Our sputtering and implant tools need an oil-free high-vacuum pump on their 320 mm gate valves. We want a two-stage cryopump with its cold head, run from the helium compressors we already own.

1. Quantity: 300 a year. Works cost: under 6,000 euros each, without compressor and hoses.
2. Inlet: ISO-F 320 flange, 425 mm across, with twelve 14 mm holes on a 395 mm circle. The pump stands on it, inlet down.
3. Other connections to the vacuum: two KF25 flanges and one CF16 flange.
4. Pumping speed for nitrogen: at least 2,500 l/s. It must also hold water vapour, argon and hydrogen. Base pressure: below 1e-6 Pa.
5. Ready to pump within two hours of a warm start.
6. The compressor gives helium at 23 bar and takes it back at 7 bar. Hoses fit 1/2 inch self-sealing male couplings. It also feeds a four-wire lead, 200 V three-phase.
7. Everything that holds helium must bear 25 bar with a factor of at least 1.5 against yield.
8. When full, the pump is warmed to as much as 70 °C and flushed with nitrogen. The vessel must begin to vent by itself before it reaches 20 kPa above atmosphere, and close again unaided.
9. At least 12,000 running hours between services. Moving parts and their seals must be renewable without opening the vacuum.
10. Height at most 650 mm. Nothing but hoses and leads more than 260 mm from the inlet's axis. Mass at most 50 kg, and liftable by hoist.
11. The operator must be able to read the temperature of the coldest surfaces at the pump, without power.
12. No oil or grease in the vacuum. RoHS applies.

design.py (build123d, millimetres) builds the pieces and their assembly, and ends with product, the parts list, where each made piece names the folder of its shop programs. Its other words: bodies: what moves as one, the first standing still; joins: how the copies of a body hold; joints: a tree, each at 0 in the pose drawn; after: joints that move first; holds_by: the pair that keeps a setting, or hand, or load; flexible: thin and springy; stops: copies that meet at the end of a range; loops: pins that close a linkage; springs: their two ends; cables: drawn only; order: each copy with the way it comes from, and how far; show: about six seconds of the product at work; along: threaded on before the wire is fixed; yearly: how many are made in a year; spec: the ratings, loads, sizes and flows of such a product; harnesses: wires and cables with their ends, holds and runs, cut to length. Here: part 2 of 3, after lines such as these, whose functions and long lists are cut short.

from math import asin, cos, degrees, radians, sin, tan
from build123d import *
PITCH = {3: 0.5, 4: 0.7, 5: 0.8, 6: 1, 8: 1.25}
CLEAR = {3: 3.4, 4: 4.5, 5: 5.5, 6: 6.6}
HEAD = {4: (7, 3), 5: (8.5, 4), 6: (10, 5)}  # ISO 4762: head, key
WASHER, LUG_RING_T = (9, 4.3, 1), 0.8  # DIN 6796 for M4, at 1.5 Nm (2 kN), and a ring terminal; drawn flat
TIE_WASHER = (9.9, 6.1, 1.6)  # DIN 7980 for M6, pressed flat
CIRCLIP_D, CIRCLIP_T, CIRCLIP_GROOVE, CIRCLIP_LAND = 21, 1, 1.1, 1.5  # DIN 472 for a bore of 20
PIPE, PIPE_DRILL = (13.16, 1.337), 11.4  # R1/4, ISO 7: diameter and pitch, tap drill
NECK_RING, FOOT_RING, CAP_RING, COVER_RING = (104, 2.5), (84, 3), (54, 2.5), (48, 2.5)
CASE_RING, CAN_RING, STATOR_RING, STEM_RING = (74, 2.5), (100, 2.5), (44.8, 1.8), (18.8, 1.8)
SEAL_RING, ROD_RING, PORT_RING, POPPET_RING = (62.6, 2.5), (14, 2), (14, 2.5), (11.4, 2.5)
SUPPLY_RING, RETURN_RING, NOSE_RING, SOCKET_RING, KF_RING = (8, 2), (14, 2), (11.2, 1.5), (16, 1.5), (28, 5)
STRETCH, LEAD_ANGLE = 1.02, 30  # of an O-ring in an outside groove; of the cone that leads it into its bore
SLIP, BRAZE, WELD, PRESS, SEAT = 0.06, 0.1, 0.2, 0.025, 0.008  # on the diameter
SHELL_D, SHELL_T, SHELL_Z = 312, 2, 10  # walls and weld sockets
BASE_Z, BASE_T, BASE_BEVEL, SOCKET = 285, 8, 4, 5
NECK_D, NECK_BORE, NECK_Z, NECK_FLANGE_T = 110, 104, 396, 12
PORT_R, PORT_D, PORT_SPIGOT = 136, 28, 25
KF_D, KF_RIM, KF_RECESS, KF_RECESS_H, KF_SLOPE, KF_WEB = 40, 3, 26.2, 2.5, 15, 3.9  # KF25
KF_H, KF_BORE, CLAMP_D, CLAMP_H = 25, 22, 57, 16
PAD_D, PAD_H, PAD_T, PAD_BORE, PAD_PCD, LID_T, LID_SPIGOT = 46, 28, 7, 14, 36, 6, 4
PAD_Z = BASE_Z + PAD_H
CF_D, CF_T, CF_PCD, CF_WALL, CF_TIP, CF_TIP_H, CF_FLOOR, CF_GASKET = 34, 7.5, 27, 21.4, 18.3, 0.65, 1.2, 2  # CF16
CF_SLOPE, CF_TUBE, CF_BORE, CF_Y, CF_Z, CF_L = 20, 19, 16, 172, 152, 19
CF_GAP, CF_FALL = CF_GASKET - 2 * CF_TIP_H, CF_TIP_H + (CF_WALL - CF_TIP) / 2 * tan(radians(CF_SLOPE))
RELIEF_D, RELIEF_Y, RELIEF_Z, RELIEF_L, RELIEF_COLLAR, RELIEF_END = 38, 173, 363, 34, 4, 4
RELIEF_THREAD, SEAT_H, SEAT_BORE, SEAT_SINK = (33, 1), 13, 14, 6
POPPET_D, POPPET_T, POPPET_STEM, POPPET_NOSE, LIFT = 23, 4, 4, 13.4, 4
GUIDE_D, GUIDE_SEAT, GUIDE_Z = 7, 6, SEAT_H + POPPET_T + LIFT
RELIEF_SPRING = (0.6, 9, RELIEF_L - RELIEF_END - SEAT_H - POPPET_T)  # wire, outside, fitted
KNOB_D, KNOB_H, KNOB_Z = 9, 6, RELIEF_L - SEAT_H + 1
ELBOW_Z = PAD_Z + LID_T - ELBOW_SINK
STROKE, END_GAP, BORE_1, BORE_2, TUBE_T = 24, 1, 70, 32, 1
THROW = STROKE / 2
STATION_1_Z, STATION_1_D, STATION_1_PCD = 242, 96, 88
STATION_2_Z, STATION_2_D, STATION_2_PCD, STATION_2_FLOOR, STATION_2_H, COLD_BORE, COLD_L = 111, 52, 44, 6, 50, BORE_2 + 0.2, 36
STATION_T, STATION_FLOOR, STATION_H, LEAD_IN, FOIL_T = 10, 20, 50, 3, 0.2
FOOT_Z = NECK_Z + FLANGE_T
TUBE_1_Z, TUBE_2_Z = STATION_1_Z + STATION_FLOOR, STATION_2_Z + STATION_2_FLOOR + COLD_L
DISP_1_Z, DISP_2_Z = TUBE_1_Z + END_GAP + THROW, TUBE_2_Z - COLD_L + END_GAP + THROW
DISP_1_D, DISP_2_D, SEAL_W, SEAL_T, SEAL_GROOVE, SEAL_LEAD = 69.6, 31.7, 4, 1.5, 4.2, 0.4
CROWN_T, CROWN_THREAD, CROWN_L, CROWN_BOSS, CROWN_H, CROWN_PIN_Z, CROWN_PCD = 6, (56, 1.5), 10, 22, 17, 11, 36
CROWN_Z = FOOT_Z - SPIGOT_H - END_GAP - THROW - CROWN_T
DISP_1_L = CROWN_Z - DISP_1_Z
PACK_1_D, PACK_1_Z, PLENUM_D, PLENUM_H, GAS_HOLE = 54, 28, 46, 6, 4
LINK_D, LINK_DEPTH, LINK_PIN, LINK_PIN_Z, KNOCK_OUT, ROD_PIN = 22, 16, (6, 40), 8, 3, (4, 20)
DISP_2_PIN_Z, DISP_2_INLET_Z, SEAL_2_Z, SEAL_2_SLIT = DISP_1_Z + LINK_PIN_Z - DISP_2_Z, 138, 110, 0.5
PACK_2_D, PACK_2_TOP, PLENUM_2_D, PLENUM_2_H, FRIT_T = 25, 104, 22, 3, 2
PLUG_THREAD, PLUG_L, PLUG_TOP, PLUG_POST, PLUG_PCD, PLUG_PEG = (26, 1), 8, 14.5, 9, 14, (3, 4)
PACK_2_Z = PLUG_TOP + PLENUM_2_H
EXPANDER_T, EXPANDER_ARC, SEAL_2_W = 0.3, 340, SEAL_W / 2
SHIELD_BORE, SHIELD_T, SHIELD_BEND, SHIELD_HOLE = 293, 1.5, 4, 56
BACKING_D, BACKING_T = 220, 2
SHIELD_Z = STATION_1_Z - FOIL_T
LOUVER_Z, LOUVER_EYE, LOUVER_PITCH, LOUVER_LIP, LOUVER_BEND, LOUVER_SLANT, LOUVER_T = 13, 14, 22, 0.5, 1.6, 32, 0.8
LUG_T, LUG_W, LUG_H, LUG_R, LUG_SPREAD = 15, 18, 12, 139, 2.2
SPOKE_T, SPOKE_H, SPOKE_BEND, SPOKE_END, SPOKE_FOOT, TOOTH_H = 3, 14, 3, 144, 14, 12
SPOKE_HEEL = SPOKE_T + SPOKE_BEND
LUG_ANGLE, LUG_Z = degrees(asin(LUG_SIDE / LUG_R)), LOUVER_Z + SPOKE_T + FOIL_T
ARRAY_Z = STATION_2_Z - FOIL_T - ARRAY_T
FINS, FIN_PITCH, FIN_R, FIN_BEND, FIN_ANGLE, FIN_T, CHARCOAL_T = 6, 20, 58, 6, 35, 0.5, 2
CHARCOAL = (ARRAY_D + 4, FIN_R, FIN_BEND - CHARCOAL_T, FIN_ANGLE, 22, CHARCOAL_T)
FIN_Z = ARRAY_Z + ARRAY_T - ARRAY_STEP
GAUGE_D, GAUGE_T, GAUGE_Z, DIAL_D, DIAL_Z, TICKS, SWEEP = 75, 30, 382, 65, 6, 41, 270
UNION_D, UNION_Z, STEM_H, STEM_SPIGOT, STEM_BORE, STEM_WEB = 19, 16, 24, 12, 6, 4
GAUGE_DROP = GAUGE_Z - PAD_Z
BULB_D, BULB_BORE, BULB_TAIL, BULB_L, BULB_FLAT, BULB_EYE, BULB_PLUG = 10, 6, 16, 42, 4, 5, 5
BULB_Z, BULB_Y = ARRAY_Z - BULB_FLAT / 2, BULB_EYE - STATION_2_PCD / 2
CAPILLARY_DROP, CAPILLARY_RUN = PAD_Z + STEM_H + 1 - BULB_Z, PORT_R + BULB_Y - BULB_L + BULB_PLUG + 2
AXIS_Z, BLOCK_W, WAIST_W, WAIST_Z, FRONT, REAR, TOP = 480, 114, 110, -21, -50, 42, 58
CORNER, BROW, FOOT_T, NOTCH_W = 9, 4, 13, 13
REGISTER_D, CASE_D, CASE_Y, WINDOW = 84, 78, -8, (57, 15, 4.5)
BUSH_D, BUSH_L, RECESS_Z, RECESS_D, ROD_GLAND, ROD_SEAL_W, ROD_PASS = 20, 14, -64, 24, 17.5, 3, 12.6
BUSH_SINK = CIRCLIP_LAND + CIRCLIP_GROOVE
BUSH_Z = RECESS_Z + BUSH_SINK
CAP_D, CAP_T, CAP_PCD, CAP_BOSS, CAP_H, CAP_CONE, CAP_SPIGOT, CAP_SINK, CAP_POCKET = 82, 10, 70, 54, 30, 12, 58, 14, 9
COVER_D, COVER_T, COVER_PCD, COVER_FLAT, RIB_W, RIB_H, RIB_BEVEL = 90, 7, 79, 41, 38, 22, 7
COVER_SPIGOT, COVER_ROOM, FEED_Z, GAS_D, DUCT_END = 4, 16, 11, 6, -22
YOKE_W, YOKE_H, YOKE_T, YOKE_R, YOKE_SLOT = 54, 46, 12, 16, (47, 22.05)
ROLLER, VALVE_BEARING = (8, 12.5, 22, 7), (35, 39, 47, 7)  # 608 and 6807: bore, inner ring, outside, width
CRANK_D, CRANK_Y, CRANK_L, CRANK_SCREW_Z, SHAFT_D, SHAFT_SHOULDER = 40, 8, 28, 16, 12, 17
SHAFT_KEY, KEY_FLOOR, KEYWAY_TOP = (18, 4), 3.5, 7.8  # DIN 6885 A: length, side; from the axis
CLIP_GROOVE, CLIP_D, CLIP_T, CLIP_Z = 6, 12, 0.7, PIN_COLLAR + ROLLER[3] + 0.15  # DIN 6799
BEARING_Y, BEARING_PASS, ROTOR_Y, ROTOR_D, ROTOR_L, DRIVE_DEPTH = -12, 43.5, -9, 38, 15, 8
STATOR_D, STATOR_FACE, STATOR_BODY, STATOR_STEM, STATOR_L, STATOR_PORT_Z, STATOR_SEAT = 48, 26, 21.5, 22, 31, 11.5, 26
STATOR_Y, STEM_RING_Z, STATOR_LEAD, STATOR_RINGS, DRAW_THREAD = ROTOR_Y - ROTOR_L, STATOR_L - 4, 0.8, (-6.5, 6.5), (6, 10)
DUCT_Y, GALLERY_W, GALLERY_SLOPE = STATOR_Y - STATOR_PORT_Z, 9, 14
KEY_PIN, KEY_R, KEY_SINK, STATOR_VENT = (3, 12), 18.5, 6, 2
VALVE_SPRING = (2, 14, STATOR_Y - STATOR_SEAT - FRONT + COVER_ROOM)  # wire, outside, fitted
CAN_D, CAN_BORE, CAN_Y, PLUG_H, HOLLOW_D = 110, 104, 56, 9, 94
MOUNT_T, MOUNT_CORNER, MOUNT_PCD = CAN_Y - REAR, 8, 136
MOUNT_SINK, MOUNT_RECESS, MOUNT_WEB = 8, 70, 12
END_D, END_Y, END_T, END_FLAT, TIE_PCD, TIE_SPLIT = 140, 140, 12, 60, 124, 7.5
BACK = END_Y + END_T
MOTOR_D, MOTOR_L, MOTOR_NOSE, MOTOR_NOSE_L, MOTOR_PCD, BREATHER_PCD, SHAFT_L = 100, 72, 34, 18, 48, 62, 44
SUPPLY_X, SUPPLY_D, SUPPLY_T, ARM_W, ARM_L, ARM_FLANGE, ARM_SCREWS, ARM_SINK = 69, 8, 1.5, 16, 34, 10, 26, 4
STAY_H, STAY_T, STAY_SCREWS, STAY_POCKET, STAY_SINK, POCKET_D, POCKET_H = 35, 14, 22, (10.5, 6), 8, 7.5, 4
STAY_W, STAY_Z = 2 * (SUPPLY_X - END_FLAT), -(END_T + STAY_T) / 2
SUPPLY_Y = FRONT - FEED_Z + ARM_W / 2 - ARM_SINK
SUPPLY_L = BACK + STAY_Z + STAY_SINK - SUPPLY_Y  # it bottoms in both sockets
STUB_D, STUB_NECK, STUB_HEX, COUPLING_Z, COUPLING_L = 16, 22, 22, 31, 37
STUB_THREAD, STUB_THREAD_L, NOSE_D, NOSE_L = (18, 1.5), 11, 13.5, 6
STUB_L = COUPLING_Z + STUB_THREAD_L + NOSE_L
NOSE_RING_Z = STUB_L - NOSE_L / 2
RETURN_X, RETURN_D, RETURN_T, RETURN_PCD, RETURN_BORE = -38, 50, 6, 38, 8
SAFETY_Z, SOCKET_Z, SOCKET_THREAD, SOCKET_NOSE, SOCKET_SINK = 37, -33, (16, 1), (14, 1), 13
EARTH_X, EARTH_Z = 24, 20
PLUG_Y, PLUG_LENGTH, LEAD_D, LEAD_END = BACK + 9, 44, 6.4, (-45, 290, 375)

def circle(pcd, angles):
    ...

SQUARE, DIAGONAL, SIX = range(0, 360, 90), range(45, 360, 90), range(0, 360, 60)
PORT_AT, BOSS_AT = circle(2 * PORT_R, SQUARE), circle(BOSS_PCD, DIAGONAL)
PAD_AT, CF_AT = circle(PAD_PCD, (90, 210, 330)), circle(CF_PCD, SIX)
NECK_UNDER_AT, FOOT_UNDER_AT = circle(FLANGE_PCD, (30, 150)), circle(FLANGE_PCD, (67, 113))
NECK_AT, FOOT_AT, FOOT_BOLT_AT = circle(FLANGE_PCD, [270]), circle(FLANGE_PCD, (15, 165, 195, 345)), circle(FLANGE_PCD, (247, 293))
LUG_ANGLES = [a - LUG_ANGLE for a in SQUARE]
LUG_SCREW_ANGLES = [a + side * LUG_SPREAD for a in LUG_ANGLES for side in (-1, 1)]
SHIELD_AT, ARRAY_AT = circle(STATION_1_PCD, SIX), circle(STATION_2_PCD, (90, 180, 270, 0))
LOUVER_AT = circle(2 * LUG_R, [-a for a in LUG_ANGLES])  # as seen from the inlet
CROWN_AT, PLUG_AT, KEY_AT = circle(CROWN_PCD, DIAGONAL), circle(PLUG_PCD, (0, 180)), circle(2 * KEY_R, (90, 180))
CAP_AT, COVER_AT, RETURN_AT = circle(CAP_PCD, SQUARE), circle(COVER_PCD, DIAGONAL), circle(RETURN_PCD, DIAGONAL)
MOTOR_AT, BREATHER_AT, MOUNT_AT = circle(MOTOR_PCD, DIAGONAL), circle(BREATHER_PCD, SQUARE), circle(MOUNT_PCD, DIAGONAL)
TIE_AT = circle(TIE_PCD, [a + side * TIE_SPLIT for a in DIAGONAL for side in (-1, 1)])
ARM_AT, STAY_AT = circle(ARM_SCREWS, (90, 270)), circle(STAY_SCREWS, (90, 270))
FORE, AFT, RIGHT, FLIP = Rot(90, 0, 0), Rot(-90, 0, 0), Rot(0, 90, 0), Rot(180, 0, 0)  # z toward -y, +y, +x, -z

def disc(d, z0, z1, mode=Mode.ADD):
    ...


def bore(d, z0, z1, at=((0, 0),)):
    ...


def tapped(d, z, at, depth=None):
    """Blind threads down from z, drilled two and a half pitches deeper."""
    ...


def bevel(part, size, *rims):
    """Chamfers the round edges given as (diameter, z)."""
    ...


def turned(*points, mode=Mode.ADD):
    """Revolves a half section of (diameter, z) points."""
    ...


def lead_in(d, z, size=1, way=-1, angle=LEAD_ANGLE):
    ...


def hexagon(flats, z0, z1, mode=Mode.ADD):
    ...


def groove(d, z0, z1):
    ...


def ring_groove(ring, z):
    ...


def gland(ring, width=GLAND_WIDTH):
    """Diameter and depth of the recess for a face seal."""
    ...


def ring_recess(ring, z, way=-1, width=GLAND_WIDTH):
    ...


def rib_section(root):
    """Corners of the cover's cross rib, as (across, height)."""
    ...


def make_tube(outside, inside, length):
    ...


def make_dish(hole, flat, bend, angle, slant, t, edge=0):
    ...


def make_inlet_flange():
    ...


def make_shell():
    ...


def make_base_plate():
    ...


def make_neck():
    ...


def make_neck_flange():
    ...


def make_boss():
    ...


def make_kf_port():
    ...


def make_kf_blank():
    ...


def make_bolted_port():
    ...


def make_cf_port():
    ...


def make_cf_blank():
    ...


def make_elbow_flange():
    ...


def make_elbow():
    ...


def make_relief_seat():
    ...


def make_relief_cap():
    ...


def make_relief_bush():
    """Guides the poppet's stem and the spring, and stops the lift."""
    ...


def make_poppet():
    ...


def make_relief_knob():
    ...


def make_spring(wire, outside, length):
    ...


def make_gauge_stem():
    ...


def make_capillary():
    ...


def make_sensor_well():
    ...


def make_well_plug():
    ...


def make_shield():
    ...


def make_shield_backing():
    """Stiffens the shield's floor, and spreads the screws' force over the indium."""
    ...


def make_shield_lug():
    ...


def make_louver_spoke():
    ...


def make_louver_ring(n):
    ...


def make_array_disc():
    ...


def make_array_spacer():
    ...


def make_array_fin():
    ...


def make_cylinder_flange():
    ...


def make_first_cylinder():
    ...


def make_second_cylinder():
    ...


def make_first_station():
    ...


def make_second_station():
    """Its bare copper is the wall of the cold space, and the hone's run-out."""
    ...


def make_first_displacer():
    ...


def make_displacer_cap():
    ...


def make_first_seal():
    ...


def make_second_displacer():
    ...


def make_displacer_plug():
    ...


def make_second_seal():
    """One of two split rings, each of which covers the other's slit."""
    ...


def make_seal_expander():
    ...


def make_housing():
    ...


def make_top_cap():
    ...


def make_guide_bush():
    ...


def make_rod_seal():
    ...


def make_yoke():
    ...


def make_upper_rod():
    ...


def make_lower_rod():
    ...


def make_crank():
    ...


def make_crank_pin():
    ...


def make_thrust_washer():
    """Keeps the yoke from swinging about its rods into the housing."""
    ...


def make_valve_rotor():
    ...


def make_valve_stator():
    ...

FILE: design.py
def make_front_cover():
    with BuildPart() as p:
        with BuildSketch(Plane.YZ):
            Polygon(*rib_section(0), align=None)
        extrude(amount=COVER_D / 2, both=True)
        disc(COVER_D, 0, RIB_H, Mode.INTERSECT)
        disc(COVER_D, 0, COVER_T)
        split(bisect_by=Plane.YZ.offset(COVER_FLAT), keep=Keep.BOTTOM)
        disc(STATOR_D - SLIP, -COVER_SPIGOT, 0)
        bore(STATOR_STEM, -COVER_SPIGOT, COVER_ROOM)
        lead_in(STATOR_STEM, -COVER_SPIGOT, way=1)
        bore(CLEAR[6], 0, COVER_T, COVER_AT)
        bore(KEY_PIN[0], -COVER_SPIGOT, KEY_SINK - COVER_SPIGOT + 1, KEY_AT[:1])
        with Locations(Pos(0, 0, FEED_Z) * RIGHT):
            bore(GAS_D, 0, COVER_FLAT)
            tapped(4, COVER_FLAT, ARM_AT)
    return p.part


def can_plug(part, z0, z1):
    """The rim that seals in the motor can."""
    disc(CAN_BORE - SLIP, z0, z1)
    bevel(part, 0.7, (CAN_BORE - SLIP, z1))
    ring_groove(CAN_RING, (z0 + z1) / 2)
    bore(HOLLOW_D, z0, z1)


def mount_outline():
    with BuildSketch(mode=Mode.PRIVATE) as plan:
        Rectangle(BLOCK_W, BLOCK_W)
        chamfer(plan.vertices(), MOUNT_CORNER)
    return plan.sketch


def make_motor_plate():
    with BuildPart() as p:
        extrude(mount_outline(), MOUNT_T)
        disc(CASE_D - SLIP, -MOUNT_SINK, 0)
        ring_groove(CASE_RING, -MOUNT_SINK / 2)
        can_plug(p, MOUNT_T, MOUNT_T + PLUG_H)
        bore(MOUNT_RECESS, -MOUNT_SINK, MOUNT_T - MOUNT_WEB)
        bore(MOTOR_NOSE, 0, MOUNT_T)
        bore(CLEAR[5], 0, MOUNT_T, MOTOR_AT)
        bore(GAS_D, 0, MOUNT_T, BREATHER_AT)
        bore(CLEAR[6], 0, MOUNT_T, MOUNT_AT)
        bore(6, 0, MOUNT_T, TIE_AT)
    return p.part


def make_motor_can():
    with BuildPart() as p:
        add(make_tube(CAN_D, CAN_BORE, END_Y - CAN_Y))
        lead_in(CAN_BORE, 0, way=1)
        lead_in(CAN_BORE, END_Y - CAN_Y)
    return p.part


def make_end_plate():
    with BuildPart() as p:
        disc(END_D, 0, END_T)
        bevel(p, 0.7, (END_D, 0), (END_D, END_T))
        split(bisect_by=Plane.YZ.offset(END_FLAT), keep=Keep.BOTTOM)
        can_plug(p, 0, -PLUG_H)
        bore(CLEAR[6], 0, END_T, TIE_AT)
        bore(PIPE[0], 0, END_T, [(0, -SAFETY_Z)])
        with Locations((0, -SOCKET_Z)):
            bore(SOCKET_THREAD[0], 0, END_T)
            ring_recess(SOCKET_RING, END_T)
        with Locations((RETURN_X, 0)):
            bore(RETURN_BORE, 0, END_T)
            tapped(4, END_T, RETURN_AT)
        with Locations(FLIP):
            tapped(4, 0, [(EARTH_X, EARTH_Z)])
        with Locations(Pos(0, 0, END_T / 2) * RIGHT):
            tapped(6, END_FLAT, STAY_AT)
    return p.part


# Helium lines

def make_supply_elbow():
    with BuildPart() as p:
        with BuildSketch(Plane.YZ):
            Polygon(*rib_section(1), align=None)
        extrude(amount=ARM_FLANGE)
        with Locations((ARM_L / 2, 0, FEED_Z)):
            Box(ARM_L, ARM_W, ARM_W)
        with Locations(Pos(0, 0, FEED_Z) * RIGHT):
            bore(GAS_D, 0, SUPPLY_X - COVER_FLAT + GAS_D / 2)
            ring_recess(SUPPLY_RING, 0, way=1, width=1)
            bore(CLEAR[4], 0, ARM_FLANGE, ARM_AT)
            bore(POCKET_D, ARM_FLANGE - POCKET_H, ARM_FLANGE, ARM_AT)
        with Locations((SUPPLY_X - COVER_FLAT, 0)):
            bore(GAS_D - 1, 0, FEED_Z)
            bore(SUPPLY_D + BRAZE, 0, FEED_Z - ARM_W / 2 + ARM_SINK)
    return p.part


def make_supply_tube():
    return make_tube(SUPPLY_D, SUPPLY_D - 2 * SUPPLY_T, SUPPLY_L)


def coupling_stub(part):
    """A neck, and the hexagon that the coupling is screwed down on."""
    shoulder = COUPLING_Z + STUB_THREAD_L
    disc(STUB_D, 0, STUB_NECK)
    hexagon(STUB_HEX, STUB_NECK, COUPLING_Z)
    disc(STUB_THREAD[0], COUPLING_Z, shoulder)
    disc(NOSE_D - SLIP, shoulder, STUB_L)
    bevel(part, 1, (STUB_THREAD[0], shoulder))
    groove(STUB_THREAD[0] - 2.2, COUPLING_Z, COUPLING_Z + 2.5)
    ring_groove(NOSE_RING, NOSE_RING_Z)


def make_supply_block():
    with BuildPart() as p:
        with Locations((0, 0, -END_T / 2)):
            Box(STAY_W, STAY_H, STAY_T)
            with Locations(RIGHT):
                bore(CLEAR[6], -STAY_W, STAY_W, STAY_AT)
                bore(STAY_POCKET[0], STAY_W / 2 - STAY_POCKET[1], STAY_W, STAY_AT)
        coupling_stub(p)
        bore(GAS_D, STAY_Z, STUB_L)
        bore(SUPPLY_D + BRAZE, STAY_Z, STAY_Z + STAY_SINK)
    return p.part


def make_return_flange():
    with BuildPart() as p:
        disc(RETURN_D, 0, RETURN_T)
        coupling_stub(p)
        bevel(p, 0.5, (RETURN_D, RETURN_T))
        bore(RETURN_BORE, 0, STUB_L)
        ring_recess(RETURN_RING, 0, way=1, width=1)
        bore(CLEAR[4], 0, RETURN_T, RETURN_AT)
    return p.part


# Bought parts

def make_screw(d, length):
    head, key = HEAD[d]
    with BuildPart() as p:
        disc(head, 0, d)
        disc(d, -length, 0)
        bevel(p, d / 10, (head, d), (d, -length))
        hexagon(key, 0.45 * d, d, Mode.SUBTRACT)
    return p.part


def make_hex_bolt(d, length):
    with BuildPart() as p:
        hexagon(HEAD[d][0], 0, 2 * d / 3)
        disc(d, -length, 0)
        bevel(p, d / 10, (d, -length))
    return p.part


def make_button_screw(d, length):
    with BuildPart() as p:
        turned((0, 0), (1.9 * d, 0), (1.9 * d, 0.1 * d), (1.6 * d, 0.3 * d), (0.85 * d, 0.55 * d), (0, 0.55 * d))
        disc(d, -length, 0)
        bevel(p, d / 10, (d, -length))
        hexagon(2 * d / 3, 0.2 * d, d, Mode.SUBTRACT)
    return p.part


def make_shaft_key():
    with BuildPart() as p:
        with BuildSketch(Plane.YZ.offset(-KEY_FLOOR)):
            SlotOverall(*SHAFT_KEY, rotation=90)
        extrude(amount=-SHAFT_KEY[1])
    return p.part


def make_set_screw(d, length):
    with BuildPart() as p:
        disc(d, -length, 0)
        bevel(p, d / 10, (d, -length))
        hexagon(d / 2, -d / 2, 0, Mode.SUBTRACT)
    return p.part


def make_dowel(d, length):
    with BuildPart() as p:
        disc(d, 0, length)
        bevel(p, d / 10, (d, 0), (d, length))
    return p.part


def make_roller_clip():
    with BuildPart() as p:
        add(make_tube(CLIP_D, CLIP_GROOVE, CLIP_T))
        with Locations((CLIP_D / 2, 0)):
            Box(CLIP_D, 0.85 * CLIP_GROOVE, 2 * CLIP_T, mode=Mode.SUBTRACT)
    return p.part


def make_bush_circlip():
    eye, back = 4.2, 2.3
    eyes = circle(CIRCLIP_D - eye - 0.2, (-30, 30))
    with BuildPart() as p:
        add(make_tube(CIRCLIP_D, CIRCLIP_D - 2 * back, CIRCLIP_T))
        with Locations((CIRCLIP_D / 2, 0)):
            Box(CIRCLIP_D, 2 * eye, 2 * CIRCLIP_T, mode=Mode.SUBTRACT)
        with Locations(*eyes):
            disc(eye, 0, CIRCLIP_T)
        bore(2, 0, CIRCLIP_T, eyes)
    return p.part


def make_o_ring(inside, cord):
    with BuildPart() as p:
        Torus((inside + cord) / 2, cord / 2)
    return p.part


def make_bearing_ring(inside, shoulder, outside, width, outer):
    with BuildPart() as p:
        add(make_tube(outside, shoulder + 0.1, width) if outer else make_tube(shoulder, inside, width))
        with Locations((0, 0, width / 2)):
            Torus(shoulder / 2, 1.55 if outer else 1.5, mode=Mode.SUBTRACT if outer else Mode.ADD)
    return p.part


def make_foil(outside, inside, screws):
    with BuildPart() as p:
        add(make_tube(outside, inside, FOIL_T))
        bore(CLEAR[4], 0, FOIL_T, screws)
    return p.part


def make_centring_ring():
    with BuildPart() as p:
        disc(KF_RECESS - 0.2, -KF_WEB / 2 - 2, KF_WEB / 2 + 2)
        disc(KF_RING[0], -KF_WEB / 2, KF_WEB / 2)
        bore(KF_BORE + 2, -KF_H, KF_H)
    return p.part


def make_kf_clamp(half):
    mouth, root = PORT_D + 4, KF_D + 4.5
    flank = [(d, KF_WEB / 2 + KF_RIM + (KF_D - d) / 2 * tan(radians(KF_SLOPE))) for d in (mouth, root)]
    with BuildPart() as p:
        disc(CLAMP_D, -CLAMP_H / 2, CLAMP_H / 2)
        bevel(p, 1.5, (CLAMP_D, -CLAMP_H / 2), (CLAMP_D, CLAMP_H / 2))
        with Locations((0, -CLAMP_D / 2)):  # hinge link and its rivets
            Box(26, 10, 12)
            with Locations((-9, -4), (9, -4)):
                Box(8, 4, 4, mode=Mode.SUBTRACT)
            with Locations((-7, 0), (7, 0)):
                disc(5, -7, 7)
        with Locations((0, CLAMP_D / 2 + 3)):  # lugs, bolt and thumb nut
            Box(18, 14, 12)
            with Locations(RIGHT):
                disc(5, -11, 38)
                disc(12, 9, 24)
        bore(mouth, -CLAMP_H, CLAMP_H)
        turned(*flank, *[(d, -z) for d, z in reversed(flank)], mode=Mode.SUBTRACT)
        split(bisect_by=Plane.YZ, keep=half)
    return p.part


def make_motor():
    with BuildPart() as p:
        disc(MOTOR_D, PLUG_H + 2, MOTOR_L)
        disc(HOLLOW_D - 6, 4, MOTOR_L)
        disc(MOTOR_PCD + 8, 0, 4)
        disc(MOTOR_NOSE - SLIP, -MOTOR_NOSE_L, 0)
        bore(SHAFT_SHOULDER + SLIP, -MOTOR_NOSE_L, MOTOR_L - 8)
        bore(5, 0, 10, MOTOR_AT)
    return p.part


def make_motor_shaft():
    with BuildPart() as p:
        disc(SHAFT_D - 0.02, -SHAFT_L, 0)
        disc(SHAFT_SHOULDER, CRANK_Y + CRANK_L - CAN_Y, MOTOR_L - 8)
        add(Pos(0, 0, CRANK_Y + CRANK_SCREW_Z - CAN_Y) * make_shaft_key(), mode=Mode.SUBTRACT)
    return p.part


def make_gauge():
    with BuildPart() as p:
        disc(GAUGE_D - 3, -GAUGE_T / 2, GAUGE_T / 2)
        disc(GAUGE_D, DIAL_Z, GAUGE_T / 2)
        bevel(p, 2, (GAUGE_D, GAUGE_T / 2), (GAUGE_D - 3, -GAUGE_T / 2))
        with Locations(FORE):
            neck, mouth = GAUGE_D / 2 + 3, GAUGE_DROP - UNION_Z
            turned((0, 0), (15, 0), (15, neck), (UNION_D, neck + 2), (UNION_D, mouth), (0, mouth))
            bore(STEM_SPIGOT, GAUGE_DROP - STEM_H - 2, mouth)
            disc(8, -GAUGE_D / 2 - 0.5, 0)  # blow-out plug
        with Locations((0, 10 - GAUGE_D / 2)):
            disc(3, -GAUGE_T / 2 - 8, 0)  # the tube that it is charged with hydrogen by, pinched off
        bore(DIAL_D, DIAL_Z, GAUGE_T)
        bore(2.1, 0, DIAL_Z)
    return p.part


def make_gauge_dial():
    with BuildPart() as p:
        add(make_tube(DIAL_D, 4, 1))
        with BuildSketch(Plane.XY.offset(1)):
            with PolarLocations(DIAL_D / 2 - 4, TICKS, 90 - SWEEP / 2, SWEEP, endpoint=True):
                Rectangle(3, 0.5)
            with PolarLocations(DIAL_D / 2 - 5.5, TICKS // 5 + 1, 90 - SWEEP / 2, SWEEP, endpoint=True):
                Rectangle(6, 0.9)
        extrude(amount=-0.3, mode=Mode.SUBTRACT)
        with Locations((-5, -16), (5, -16)):
            disc(4, 1, 1.8)
    return p.part


def make_gauge_pointer():
    with BuildPart() as p:
        with BuildSketch(Plane.XY.offset(DIAL_Z + 3)):
            Polygon((-14, -1.8), (28, -0.3), (28, 0.3), (-14, 1.8), align=None)
            Circle(3)
        extrude(amount=0.6)
        disc(2, 0, DIAL_Z + 3)
    return p.part


def make_coupling():
    # 1/2 inch self-sealing coupling, male half, 1-20 UNEF; drawn with its valve open
    with BuildPart() as p:
        disc(25.4, 0, COUPLING_L)
        hexagon(30, 2, 11)
        bevel(p, 1, (25.4, COUPLING_L))
        bore(STUB_THREAD[0], 0, STUB_THREAD_L + 0.5)
        bore(NOSE_D, 0, STUB_THREAD_L + NOSE_L + 0.5)
        lead_in(NOSE_D, STUB_THREAD_L + 0.5, 0.6, way=1)
        bore(RETURN_BORE, 0, COUPLING_L)
        bore(21, COUPLING_L - 1.5, COUPLING_L)
        bore(16, COUPLING_L - 16, COUPLING_L)
    return p.part


def make_helium_relief():
    with BuildPart() as p:
        disc(PIPE[0], -10, 4)
        hexagon(17, 4, 14)
        disc(17, 14, 28)
        bevel(p, 1, (17, 28))
        bore(12, 25, 28)
        bore(GAS_D, -10, 4)
    return p.part


def make_receptacle():
    with BuildPart() as p:
        disc(SOCKET_THREAD[0], -SOCKET_SINK, 0)
        hexagon(22, 0, 4)
        disc(SOCKET_NOSE[0], 4, PLUG_Y - BACK + 8)
    return p.part


def knurl(d, z0, z1):
    bore(0.9, z0, z1, circle(d + 0.2, range(0, 360, 12)))


def cable_grip():
    """The back shell of a circular connector, with its saddle clamp."""
    disc(15, 12, 34)
    disc(17, 22, 31)
    knurl(17, 22, 31)
    disc(11, 34, PLUG_LENGTH)
    with Locations((0, 0, PLUG_LENGTH - 4)):
        Box(21, 6, 6)
        with Locations(Pos(-7.5, 0) * FORE, Pos(7.5, 0) * FORE):
            disc(5, -5, 5)


def make_lead_plug():
    with BuildPart() as p:
        disc(20, 0, 12)
        bevel(p, 1, (20, 0), (20, 12))
        knurl(20, 5, 10.5)
        cable_grip()
        bore(SOCKET_NOSE[0], 0, 8)
    return p.part


def make_lead_socket():
    with BuildPart() as p:
        disc(16, 0, 14)
        with BuildSketch(Plane.XY.offset(12)):
            RectangleRounded(30, 26, 9)
        extrude(amount=2)
        cable_grip()
        bore(13, 0, 8)
    return p.part


# Places

def up(z, x=0, y=0):
    return Pos(x, y, z)


def fore(y, x=0, z=0):
    return Pos(x, y, AXIS_Z + z) * FORE


def aft(y, x=0, z=0):
    return Pos(x, y, AXIS_Z + z) * AFT


def screws(place, at, d, length):
    screw = make_screw(d, length)
    return [place * Pos(*xy) * screw for xy in at]


def sprung(z):
    """Where a head bears that screws upward, on its spring washer, against a face at z."""
    return up(z - WASHER[2]) * FLIP


def face_seal(ring, way=-1):
    return Pos(0, 0, way * gland(ring)[1] / 2) * make_o_ring(*ring)


SIDE, RELIEF, DIAL = Pos(0, CF_Y, CF_Z) * AFT, Pos(0, RELIEF_Y, RELIEF_Z) * AFT, Pos(0, -PORT_R, GAUGE_Z) * FORE
CLAMP, EARTH = Pos(PORT_R, 0, BASE_Z + KF_H + KF_WEB / 2), fore(END_Y - 2 * LUG_RING_T, EARTH_X, EARTH_Z)
BACKING_Z, RINGS_Z = SHIELD_Z - SHIELD_T - BACKING_T, LOUVER_Z + SPOKE_HEEL + SPOKE_H
COLD_JOINTS = ((BACKING_Z, SHIELD_AT), (ARRAY_Z, ARRAY_AT[1:]), (ARRAY_Z - BULB_FLAT, ARRAY_AT[:1]), (LOUVER_Z, LOUVER_AT))

if __name__ == "__main__":
    boss, lug, fin, charcoal, bush = make_boss(), make_shield_lug(), make_array_fin(), make_dish(*CHARCOAL), make_guide_bush()
    assembly = Compound(children=[
        up(0) * make_inlet_flange(),  # Inlet flange-1
        up(SHELL_Z) * make_shell(),  # Shell-1
        up(BASE_Z) * make_base_plate(),  # Base plate-1
        up(BASE_Z - SOCKET) * make_neck(),  # Neck-1
        up(NECK_Z) * make_neck_flange(),  # Neck flange-1
        *[up(BASE_Z, *xy) * boss for xy in BOSS_AT],  # Boss
        *[up(BASE_Z + KF_H, *xy) * make_kf_port() for xy in PORT_AT[::2]],  # KF port
        *[up(PAD_Z, *xy) * make_bolted_port() for xy in PORT_AT[1::2]],  # Bolted port
        *[up(PAD_Z, *xy) * face_seal(PORT_RING) for xy in PORT_AT[1::2]],  # Port O-ring
        *[s for xy in PORT_AT[1::2] for s in screws(up(PAD_Z + LID_T, *xy), PAD_AT, 4, 12)],  # Port screw
        CLAMP * make_centring_ring(),  # KF centring ring-1
        CLAMP * make_o_ring(*KF_RING),  # KF O-ring-1
        CLAMP * up(KF_WEB / 2) * FLIP * make_kf_blank(),  # KF blank-1
        CLAMP * make_kf_clamp(Keep.BOTTOM),  # KF clamp-1
        CLAMP * make_kf_clamp(Keep.TOP),  # KF clamp jaw-1
        SIDE * make_cf_port(),  # CF port-1
        SIDE * up(-CF_TIP_H) * make_tube(CF_WALL - 0.15, CF_BORE, CF_GASKET),  # CF gasket-1
        SIDE * up(CF_GAP) * FLIP * make_cf_blank(),  # CF blank-1
        *screws(SIDE * up(CF_GAP + CF_T), CF_AT, 4, 20),  # CF screw
        up(PAD_Z, 0, PORT_R) * make_elbow_flange(),  # Elbow flange-1
        up(ELBOW_Z, 0, PORT_R) * make_elbow(),  # Elbow-1
        RELIEF * make_relief_seat(),  # Relief seat-1
        RELIEF * make_relief_cap(),  # Relief cap-1
        RELIEF * up(GUIDE_Z) * make_relief_bush(),  # Relief bush-1
        RELIEF * up(SEAT_H) * make_poppet(),  # Poppet-1
        RELIEF * up(SEAT_H - POPPET_RING[1] / 2) * make_o_ring(*POPPET_RING),  # Poppet O-ring-1
        RELIEF * up(SEAT_H + POPPET_T) * make_spring(*RELIEF_SPRING),  # Relief spring-1
        RELIEF * up(SEAT_H + KNOB_Z) * make_relief_knob(),  # Relief knob-1
        up(PAD_Z, 0, -PORT_R) * make_gauge_stem(),  # Gauge stem-1
        up(BULB_Z + CAPILLARY_DROP, 0, -PORT_R) * make_capillary(),  # Capillary-1
        up(BULB_Z, 0, BULB_Y) * FORE * make_sensor_well(),  # Sensor well-1
        up(BULB_Z, 0, BULB_Y - BULB_L) * AFT * make_well_plug(),  # Well plug-1
        *screws(sprung(ARRAY_Z - BULB_FLAT), ARRAY_AT[:1], 4, 20),  # Well screw
        DIAL * make_gauge(),  # Gauge-1
        DIAL * up(DIAL_Z) * make_gauge_dial(),  # Gauge dial-1
        DIAL * make_gauge_pointer(),  # Gauge pointer-1
        DIAL * up(GAUGE_T / 2 - 3) * make_tube(DIAL_D, 0, 2),  # Gauge glass-1
        up(SHIELD_Z) * make_foil(STATION_1_D, SHIELD_HOLE, SHIELD_AT),  # First foil-1
        up(SHIELD_Z) * FLIP * make_shield(),  # Shield-1
        up(BACKING_Z) * make_shield_backing(),  # Shield backing-1
        *screws(sprung(BACKING_Z), SHIELD_AT, 4, 16),  # Shield screw
        *[Rot(0, 0, a) * up(LUG_Z, LUG_R) * lug for a in LUG_ANGLES],  # Shield lug
        *[Rot(0, 0, a) * up(LUG_Z + LUG_H / 2, SHIELD_BORE / 2 + SHIELD_T) * RIGHT * make_button_screw(3, 8) for a in LUG_SCREW_ANGLES],  # Lug screw
        *[up(LUG_Z) * FLIP * Pos(*xy) * make_tube(11, CLEAR[4], FOIL_T) for xy in LOUVER_AT],  # Louver foil
        *[Rot(0, 0, a) * up(LOUVER_Z, 0, SPOKE_T / 2) * FORE * make_louver_spoke() for a in SQUARE],  # Louver spoke
        up(RINGS_Z) * make_louver_ring(0),  # Louver ring A-1
        up(RINGS_Z) * make_louver_ring(1),  # Louver ring B-1
        up(RINGS_Z) * make_louver_ring(2),  # Louver ring C-1
        up(RINGS_Z) * make_louver_ring(3),  # Louver ring D-1
        up(RINGS_Z) * make_louver_ring(4),  # Louver ring E-1
        *screws(sprung(LOUVER_Z), LOUVER_AT, 4, 12),  # Louver screw
        up(STATION_2_Z - FOIL_T) * make_foil(STATION_2_D, 0, ARRAY_AT),  # Second foil-1
        up(ARRAY_Z) * make_array_disc(),  # Array disc-1
        *[up(FIN_Z + n * FIN_PITCH) * make_array_spacer() for n in range(FINS - 1)],  # Array spacer
        *[up(FIN_Z + n * FIN_PITCH) * fin for n in range(FINS)],  # Array fin
        *[up(FIN_Z + n * FIN_PITCH + FIN_T) * charcoal for n in range(FINS)],  # Charcoal
        *screws(sprung(ARRAY_Z), ARRAY_AT[1:], 4, 16),  # Array screw
        *[up(z) * FLIP * Pos(*xy) * make_tube(*WASHER) for z, at in COLD_JOINTS for xy in at],  # Spring washer
        up(NECK_Z) * face_seal(NECK_RING),  # Neck O-ring-1
        up(NECK_Z) * make_cylinder_flange(),  # Cylinder flange-1
        *screws(up(FOOT_Z), NECK_AT, 6, 20),  # Neck screw
        *screws(up(NECK_Z - NECK_FLANGE_T) * Rot(0, 180, 0), NECK_UNDER_AT, 6, 20),  # Rear neck screw
        up(TUBE_1_Z) * make_first_cylinder(),  # First cylinder-1
        up(STATION_1_Z) * make_first_station(),  # First station-1
        up(TUBE_2_Z) * make_second_cylinder(),  # Second cylinder-1
        up(STATION_2_Z) * make_second_station(),  # Second station-1
        up(DISP_1_Z) * make_first_displacer(),  # First displacer-1
        up(DISP_1_Z + PACK_1_Z) * make_tube(PACK_1_D, 0, DISP_1_L - CROWN_L - PACK_1_Z),  # Regenerator mesh-1
        up(CROWN_Z) * make_displacer_cap(),  # Displacer cap-1
        up(CROWN_Z - SEAL_GROOVE) * make_first_seal(),  # First seal-1
        up(CROWN_Z - SEAL_GROOVE / 2) * make_o_ring(*SEAL_RING),  # Seal O-ring-1
        up(DISP_2_Z) * make_second_displacer(),  # Second displacer-1
        up(DISP_2_Z) * make_displacer_plug(),  # Displacer plug-1
        *[up(DISP_2_Z + z) * make_tube(PACK_2_D - 0.1, 0, FRIT_T) for z in (PACK_2_TOP - FRIT_T, PACK_2_Z)],  # Filter disc
        up(DISP_2_Z + PACK_2_Z + FRIT_T) * make_tube(PACK_2_D - 0.1, 0, PACK_2_TOP - PACK_2_Z - 2 * FRIT_T),  # Regenerator shot-1
        *[up(DISP_2_Z + SEAL_2_Z + n * SEAL_2_W) * Rot(0, 0, 90 + 180 * n) * make_second_seal() for n in range(2)],  # Second seal
        up(DISP_2_Z + SEAL_2_Z) * make_seal_expander(),  # Seal expander-1
        up(DISP_1_Z + LINK_PIN_Z, -LINK_PIN[1] / 2) * RIGHT * make_dowel(*LINK_PIN),  # Link pin-1
        up(DISP_1_Z + LINK_PIN_Z, LINK_PIN[1] / 2 + 12) * RIGHT * make_set_screw(8, 12),  # Link set screw-1
        up(CROWN_Z + CROWN_PIN_Z, -ROD_PIN[1] / 2) * RIGHT * make_dowel(*ROD_PIN),  # Rod pin-1
        up(FOOT_Z) * face_seal(FOOT_RING),  # Foot O-ring-1
        up(AXIS_Z) * make_housing(),  # Housing-1
        *screws(up(FOOT_Z + FOOT_T), FOOT_AT, 6, 25),  # Foot screw
        *screws(up(NECK_Z) * Rot(0, 180, 0), FOOT_UNDER_AT, 6, 25),  # Rear foot screw
        *[up(FOOT_Z + FOOT_T, *xy) * make_hex_bolt(6, 20) for xy in FOOT_BOLT_AT],  # Foot bolt
        up(AXIS_Z + TOP) * make_top_cap(),  # Top cap-1
        up(AXIS_Z + TOP - CAP_SINK / 2) * make_o_ring(*CAP_RING),  # Cap O-ring-1
        *screws(up(AXIS_Z + TOP + CAP_T - POCKET_H), CAP_AT, 5, 16),  # Cap screw
        *[up(AXIS_Z + z) * bush for z in (BUSH_Z, TOP - CAP_SINK + BUSH_SINK)],  # Guide bush
        *[up(AXIS_Z + z + CIRCLIP_LAND) * make_bush_circlip() for z in (RECESS_Z, TOP - CAP_SINK)],  # Bush circlip
        up(AXIS_Z + BUSH_Z + BUSH_L) * make_rod_seal(),  # Rod seal-1
        up(AXIS_Z + BUSH_Z + BUSH_L + ROD_SEAL_W / 2) * make_o_ring(*ROD_RING),  # Rod O-ring-1
        fore(0) * make_yoke(),  # Yoke-1
        up(AXIS_Z + YOKE_H / 2) * make_upper_rod(),  # Upper rod-1
        up(AXIS_Z - YOKE_H / 2) * FLIP * make_lower_rod(),  # Lower rod-1
        aft(CRANK_Y) * make_crank(),  # Crank-1
        fore(CRANK_Y, THROW) * make_crank_pin(),  # Crank pin-1
        fore(CRANK_Y, THROW) * make_thrust_washer(),  # Thrust washer-1
        aft(CRANK_Y + CRANK_SCREW_Z) * make_shaft_key(),  # Shaft key-1
        up(AXIS_Z, -KEY_FLOOR - SHAFT_KEY[1] - 12, CRANK_Y + CRANK_SCREW_Z) * RIGHT * FLIP * make_set_screw(6, 12),  # Crank set screw-1
        fore(ROLLER[3] / 2, THROW) * make_tube(ROLLER[1], ROLLER[0], ROLLER[3]),  # Roller inner ring-1
        fore(ROLLER[3] / 2, THROW) * make_tube(ROLLER[2], ROLLER[1] + 0.1, ROLLER[3]),  # Roller outer ring-1
        fore(CRANK_Y - CLIP_Z, THROW) * make_roller_clip(),  # Roller clip-1
        fore(BEARING_Y) * make_bearing_ring(*VALVE_BEARING, False),  # Valve bearing inner ring-1
        fore(BEARING_Y) * make_bearing_ring(*VALVE_BEARING, True),  # Valve bearing outer ring-1
        fore(ROTOR_Y) * make_valve_rotor(),  # Valve rotor-1
        fore(STATOR_Y) * make_valve_stator(),  # Valve stator-1
        *[fore(DUCT_Y + offset) * make_o_ring(*STATOR_RING) for offset in STATOR_RINGS],  # Stator O-ring
        fore(STATOR_Y - STEM_RING_Z) * make_o_ring(*STEM_RING),  # Stem O-ring-1
        fore(STATOR_Y - STATOR_SEAT) * make_spring(*VALVE_SPRING),  # Valve spring-1

        aft(FRONT + COVER_SPIGOT - KEY_SINK, 0, KEY_R) * make_dowel(*KEY_PIN),  # Stator pin-1
        fore(FRONT) * make_front_cover(),  # Front cover-1
        fore(FRONT) * face_seal(COVER_RING),  # Cover O-ring-1
        *screws(fore(FRONT - COVER_T), COVER_AT, 6, 20),  # Cover screw
        aft(REAR) * make_motor_plate(),  # Motor plate-1
        *screws(aft(CAN_Y), MOUNT_AT, 6, 25),  # Mount screw
        aft(REAR - MOUNT_SINK / 2) * make_o_ring(*CASE_RING),  # Case O-ring-1
        aft(CAN_Y) * make_motor(),  # Motor-1
        aft(CAN_Y) * make_motor_shaft(),  # Motor shaft-1
        *screws(fore(CAN_Y - MOUNT_WEB), MOTOR_AT, 5, 20),  # Motor screw
        aft(CAN_Y) * make_motor_can(),  # Motor can-1
        *[aft(y) * make_o_ring(*CAN_RING) for y in (CAN_Y + PLUG_H / 2, END_Y - PLUG_H / 2)],  # Can O-ring
        aft(END_Y) * make_end_plate(),  # End plate-1
        EARTH * make_tube(*WASHER),  # Earth washer-1
        EARTH * up(WASHER[2]) * make_screw(4, 8),  # Earth screw-1
        *[aft(BACK) * Pos(*xy) * make_tube(*TIE_WASHER) for xy in TIE_AT],  # Tie washer
        *screws(aft(BACK + TIE_WASHER[2]), TIE_AT, 6, 110),  # Tie screw
        fore(FRONT, COVER_FLAT) * make_supply_elbow(),  # Supply elbow-1
        fore(FRONT - FEED_Z, COVER_FLAT) * RIGHT * face_seal(SUPPLY_RING, 1),  # Supply O-ring-1
        *screws(fore(FRONT - FEED_Z, COVER_FLAT + ARM_FLANGE - POCKET_H) * RIGHT, ARM_AT, 4, 12),  # Supply screw
        aft(SUPPLY_Y, SUPPLY_X) * make_supply_tube(),  # Supply tube-1
        aft(BACK, SUPPLY_X) * make_supply_block(),  # Supply block-1
        *screws(aft(END_Y + END_T / 2, END_FLAT + STAY_W - STAY_POCKET[1]) * RIGHT, STAY_AT, 6, 25),  # Block screw
        aft(BACK, RETURN_X) * make_return_flange(),  # Return flange-1
        aft(BACK, RETURN_X) * face_seal(RETURN_RING, 1),  # Return O-ring-1
        *screws(aft(BACK + RETURN_T, RETURN_X), RETURN_AT, 4, 12),  # Return screw
        *[aft(BACK + COUPLING_Z, x) * make_coupling() for x in (SUPPLY_X, RETURN_X)],  # Helium coupling
        *[aft(BACK + NOSE_RING_Z, x) * make_o_ring(*NOSE_RING) for x in (SUPPLY_X, RETURN_X)],  # Coupling O-ring
        aft(BACK, 0, SAFETY_Z) * make_helium_relief(),  # Helium relief valve-1
        aft(BACK, 0, SOCKET_Z) * make_receptacle(),  # Receptacle-1
        aft(BACK, 0, SOCKET_Z) * face_seal(SOCKET_RING),  # Receptacle O-ring-1
        aft(PLUG_Y, 0, SOCKET_Z) * make_lead_plug(),  # Lead plug-1
        Pos(*LEAD_END) * up(-PLUG_LENGTH) * make_lead_socket(),  # Lead socket-1
    ])


# The product

X, Y, Z, NX, NY, NZ = [1, 0, 0], [0, 1, 0], [0, 0, 1], [-1, 0, 0], [0, -1, 0], [0, 0, -1]


def made(material, finish, *names, **more):
    return {n: {"folder": n.lower().replace(" ", "_"), "material": material, "finish": finish, **more} for n in names}


def thread(male, size, z0, z1, at=((0, 0),)):
    return [{"male": male, "d": size[0], "pitch": size[1], "from": [*xy, z0], "to": [*xy, z1]} for xy in at]


def copies(name, last, first=1):
    return [f"{name}-{n}" for n in range(first, last + 1)]


def put(what, way=None, travel=40, **more):
    return {"put": [what] if isinstance(what, str) else what, **({"from": way, "travel": travel} if way else {}), **more}


def group(name, steps, way, travel):
    return [{"group": name, "steps": steps}, put("@" + name, way, travel)]


def sideways(names, back, ways):
    """Screws under an overhang: each comes in from its side, then along its axis."""
    return [put(name, path=[back, way]) for name, way in zip(names, ways)]


def chain(how, *names):
    return [[a, b, how] for a, b in zip(names, names[1:])]


STAINLESS, ALUMINIUM, COPPER, PHENOLIC = "stainless steel 304", "aluminium 6061-T6", "copper OFHC", "phenolic laminate"
FILLED_PTFE = "filled with 25 percent carbon and graphite"
MOTOR = "synchronous motor 200 V 75 W, three-phase, 72 rpm, 4.5 Nm"
GAUGE = "Bourdon pressure gauge 75 mm, kelvin scale, all-welded, with weld socket"
RINGS = [f"Louver ring {letter}" for letter in "ABCDE"]
STACK = [f"Array {kind}-{n + 1}" for n in range(FINS) for kind in ("fin", "spacer")][:-1]
PHASES = (("1", "U", "red"), ("2", "V", "white"), ("3", "W", "black"), ("4", "PE", "green-yellow"))
WARM_SPACE, LEADS_Y = [0, -BORE_1 / 3, CROWN_Z + CROWN_T + THROW + 2], (CAN_Y + MOTOR_L + END_Y) / 2

MOTOR_UNIT = [
    put("Motor plate-1"), put("Case O-ring-1", NY), put("Can O-ring-1", Y), put(["Motor-1", "Motor shaft-1"], Y, 70),
    put(copies("Motor screw", 4), NY, 60), put("Shaft key-1", NX),
    *group("crank", [put("Crank-1"), put("Crank pin-1", NY), put("Thrust washer-1", NY), put(["Roller inner ring-1", "Roller outer ring-1"], NY),
                     put("Roller clip-1", NX, 20)], NY, 40),
    put("Crank set screw-1", NX, 60), put("Motor can-1", Y, 90),
    *group("end plate", [
        put("End plate-1"), put("Can O-ring-2", NY), put("Receptacle O-ring-1", Y), put("Receptacle-1", Y), put("Helium relief valve-1", Y),
        put("Earth washer-1", NY), put("Earth screw-1", NY),  # over the rings of both earth wires
        put("Return O-ring-1", Y), put("Return flange-1", Y), put(copies("Return screw", 4), Y, 60)], Y, 45),
    put(copies("Tie washer", 8), Y, 60), put(copies("Tie screw", 8), Y, 150)]
DISPLACERS = [
    put("First displacer-1"), put("Regenerator mesh-1", Z, 100), put("Seal O-ring-1", Z), put("First seal-1", Z), put("Displacer cap-1", Z),
    *group("second displacer", [
        put("Second displacer-1"), put("Filter disc-1", NZ, 120), put("Regenerator shot-1", NZ, 120), put("Filter disc-2", NZ),
        put("Displacer plug-1", NZ), put("Seal expander-1", in_place="opened"), put("Second seal-1", Z, 60), put("Second seal-2", Z, 60)], NZ, 40),
    put("Link pin-1", X, 70), put("Link set screw-1", X)]
DRIVE = [
    put("Housing-1"), put("Rod O-ring-1", NZ), put("Rod seal-1", NZ), put("Guide bush-1", NZ), put("Bush circlip-1", NZ),
    put(copies("Foot bolt", 2), Z, 140),  # turned by an open spanner under the front cover; they rise 7 mm and stay in the foot
    *group("yoke", [put("Yoke-1"), put("Upper rod-1", Z), put("Lower rod-1", NZ)], Z, 160),
    *group("top cap", [put("Top cap-1"), put("Guide bush-2", NZ), put("Bush circlip-2", NZ), put("Cap O-ring-1", NZ)], Z, 50),
    put(copies("Cap screw", 4), Z),
    *group("rotor", [put("Valve rotor-1"), put(["Valve bearing inner ring-1", "Valve bearing outer ring-1"], Y)], NY, 60),
    *group("motor", MOTOR_UNIT, Y, 100),  # the rotor is turned onto the crank pin from the front
    *sideways(copies("Mount screw", 4), [0, 30, 0], [[x, 0, 0] for x, _ in MOUNT_AT]),
    *group("stator", [put("Valve stator-1"), put("Stator O-ring-1", NY), put("Stator O-ring-2", Y), put("Stem O-ring-1", NY)], NY, 40),
    put("Valve spring-1", NY), put("Cover O-ring-1", NY),
    *group("cover", [put("Front cover-1"), put("Stator pin-1", Y)], NY, 40), put(copies("Cover screw", 4), NY),
    *group("supply line", [{"group": "supply pipe", "steps": [put("Supply elbow-1"), put("Supply tube-1", Y), put("Supply block-1", Y)]},
                           put("@supply pipe"), put("Supply O-ring-1", NX)], X, 50),
    put(copies("Supply screw", 2) + copies("Block screw", 2), X, 50),
    put(copies("Coupling O-ring", 2), Y), put(copies("Helium coupling", 2), Y),
    *group("displacers", DISPLACERS, NZ, 40), put("Rod pin-1", X, 90)]

product = {
    "name": "Two-stage cryopump with cold head",
    "yearly": 300,
    "pieces": {
        **made(STAINLESS, "polished stainless steel", "Inlet flange", "Shell", "Base plate", "Neck", "Neck flange", "Boss", "KF port",
               "Bolted port", "Elbow flange", "Elbow", "Cylinder flange", "Motor can"),
        **made(STAINLESS, "stainless steel", "Gauge stem", "First cylinder", "Second cylinder", "Crank", "Supply elbow", "Supply tube"),
        **made(STAINLESS, "stainless steel", "Supply block", "Return flange", threads=thread(True, STUB_THREAD, COUPLING_Z, COUPLING_Z + STUB_THREAD_L)),
        **made("phosphor bronze", "bronze", "Relief bush"),
        **made(STAINLESS, "stainless steel", "Relief seat", threads=thread(True, RELIEF_THREAD, RELIEF_COLLAR, SEAT_H)),
        **made(STAINLESS, "stainless steel", "Relief cap", threads=thread(False, RELIEF_THREAD, RELIEF_COLLAR, SEAT_H + 2)),
        **made(STAINLESS, "stainless steel", "Poppet", threads=thread(True, (3, PITCH[3]), KNOB_Z, KNOB_Z + KNOB_H)),
        **made(STAINLESS, "stainless steel", "Relief knob", threads=thread(False, (3, PITCH[3]), 0, KNOB_H)),
        **made(STAINLESS, "stainless steel", "Capillary", flexible=True),
        **made(STAINLESS, "stainless steel", "Relief spring", "Valve spring"),
        **made("stainless steel 440C", "steel", "Yoke", "Upper rod", "Lower rod", "Crank pin", "Valve rotor"),
        **made("stainless spring steel 301", "stainless steel", "Seal expander", flexible=True),
        **made(ALUMINIUM, "aluminium", "Housing", "Top cap", "Front cover", "Motor plate", "End plate"),
        **made(ALUMINIUM, "aluminium", "Displacer cap", threads=thread(True, CROWN_THREAD, -CROWN_L, 0)),
        **made(COPPER, "copper", "First station", "Second station", "Sensor well", "Well plug"),
        **made(COPPER, "nickel", "Shield lug", "Louver spoke", *RINGS, "Array disc", "Array spacer", "Array fin"),
        **made(COPPER, "nickel", "Shield", inside="black chrome"),
        **made(COPPER, "black chrome", "Shield backing"),
        **made(PHENOLIC, "#9a4a2a plastic", "First displacer", threads=thread(False, CROWN_THREAD, DISP_1_L - CROWN_L - 3, DISP_1_L)),
        **made(PHENOLIC, "#9a4a2a plastic", "Second displacer", threads=thread(False, PLUG_THREAD, 0, PLUG_L + 2)),
        **made(PHENOLIC, "#9a4a2a plastic", "Displacer plug", threads=thread(True, PLUG_THREAD, 0, PLUG_L)),
        **made("PTFE", "dark grey plastic", "First seal", "Rod seal", grade=FILLED_PTFE),
        **made("PTFE", "dark grey plastic", "Second seal", grade=FILLED_PTFE, flexible=True),
        **made("polyimide", "#3c3630 plastic", "Guide bush", "Valve stator", "Thrust washer", grade="filled with 15 percent graphite"),
        **{f"{name} screw": {"bought": f"ISO4762 {size}", "material": STAINLESS, "finish": "stainless steel"} for size, names in {
            "M4x8": ["Earth"], "M4x12": ["Louver", "Port", "Supply", "Return"], "M4x16": ["Array", "Shield"], "M4x20": ["CF", "Well"],
            "M5x16": ["Cap"], "M5x20": ["Motor"], "M6x20": ["Neck", "Rear neck", "Cover"], "M6x25": ["Foot", "Rear foot", "Mount", "Block"],
            "M6x110": ["Tie"]}.items() for name in names},
        "Foot bolt": {"bought": "ISO4017 M6x20", "material": STAINLESS, "finish": "stainless steel"},
        "Lug screw": {"bought": "ISO7380 M3x8", "material": STAINLESS, "finish": "stainless steel"},
        **{f"{name} O-ring": {"bought": "ORING {}x{}".format(*ring), "material": "rubber FKM"} for name, ring in {
            "Port": PORT_RING, "KF": KF_RING, "Neck": NECK_RING, "Foot": FOOT_RING, "Rod": ROD_RING, "Cover": COVER_RING,
            "Supply": SUPPLY_RING, "Return": RETURN_RING, "Receptacle": SOCKET_RING}.items()},
        **{f"{name} O-ring": {"bought": f"ORING {round(root / STRETCH)}x{cord}", "material": "rubber FKM"} for name, (root, cord) in {
            "Poppet": POPPET_RING, "Seal": SEAL_RING, "Cap": CAP_RING, "Stator": STATOR_RING, "Stem": STEM_RING, "Case": CASE_RING,
            "Can": CAN_RING, "Coupling": NOSE_RING}.items()},
        **{f"{name} pin": {"bought": "ISO2338 {}x{}".format(*pin), "material": STAINLESS}
           for name, pin in {"Link": LINK_PIN, "Rod": ROD_PIN, "Stator": KEY_PIN}.items()},
        "Crank set screw": {"bought": "ISO4026 M6x12"},
        "Shaft key": {"bought": "parallel key DIN 6885 A 4 x 4 x 18", "material": "steel C45", "finish": "steel", "grams": 2},
        "Tie washer": {"bought": "spring lock washer DIN 7980, 6 mm", "material": "stainless spring steel 301", "finish": "stainless steel", "grams": 0.6},
        **{name: {"bought": "conical spring washer DIN 6796, 4 mm", "material": "stainless spring steel 301", "finish": "stainless steel", "grams": 0.4}
           for name in ("Spring washer", "Earth washer")},
        "Bush circlip": {"bought": "internal circlip DIN 472, 20 x 1", "material": "spring steel", "finish": "blackened steel", "grams": 0.9, "flexible": True},
        "Roller clip": {"bought": f"DIN6799 {CLIP_GROOVE}", "flexible": True},
        "Link set screw": {"bought": "ISO4026 M8x12", "material": STAINLESS, "finish": "stainless steel"},
        **{f"Roller {ring} ring": {"bought": "BEARING 608"} for ring in ("inner", "outer")},
        **{f"Valve bearing {ring} ring": {"bought": "ball bearing 6807 C3, 35 x 47 x 7", "material": "bearing steel 100Cr6", "finish": "steel", "grams": 14}
           for ring in ("inner", "outer")},
        "Motor": {"bought": MOTOR, "finish": "black paint", "grams": 3050, "threads": thread(False, (5, PITCH[5]), 0, 10, MOTOR_AT)},
        "Motor shaft": {"bought": MOTOR, "finish": "steel", "grams": 170},
        "Gauge": {"bought": GAUGE, "material": STAINLESS, "finish": "stainless steel", "grams": 170},
        "Gauge dial": {"bought": GAUGE, "finish": "#c8c4bc paint", "grams": 9},
        "Gauge pointer": {"bought": GAUGE, "finish": "black paint", "grams": 0.3},
        "Gauge glass": {"bought": GAUGE, "finish": "clear", "material": "glass", "grams": 16},
        "KF centring ring": {"bought": "KF25 centring ring", "material": STAINLESS, "finish": "stainless steel", "grams": 8},
        **{half: {"bought": "KF25 hinged clamp with thumb nut", "material": STAINLESS, "finish": "stainless steel", "grams": 100}
           for half in ("KF clamp", "KF clamp jaw")},
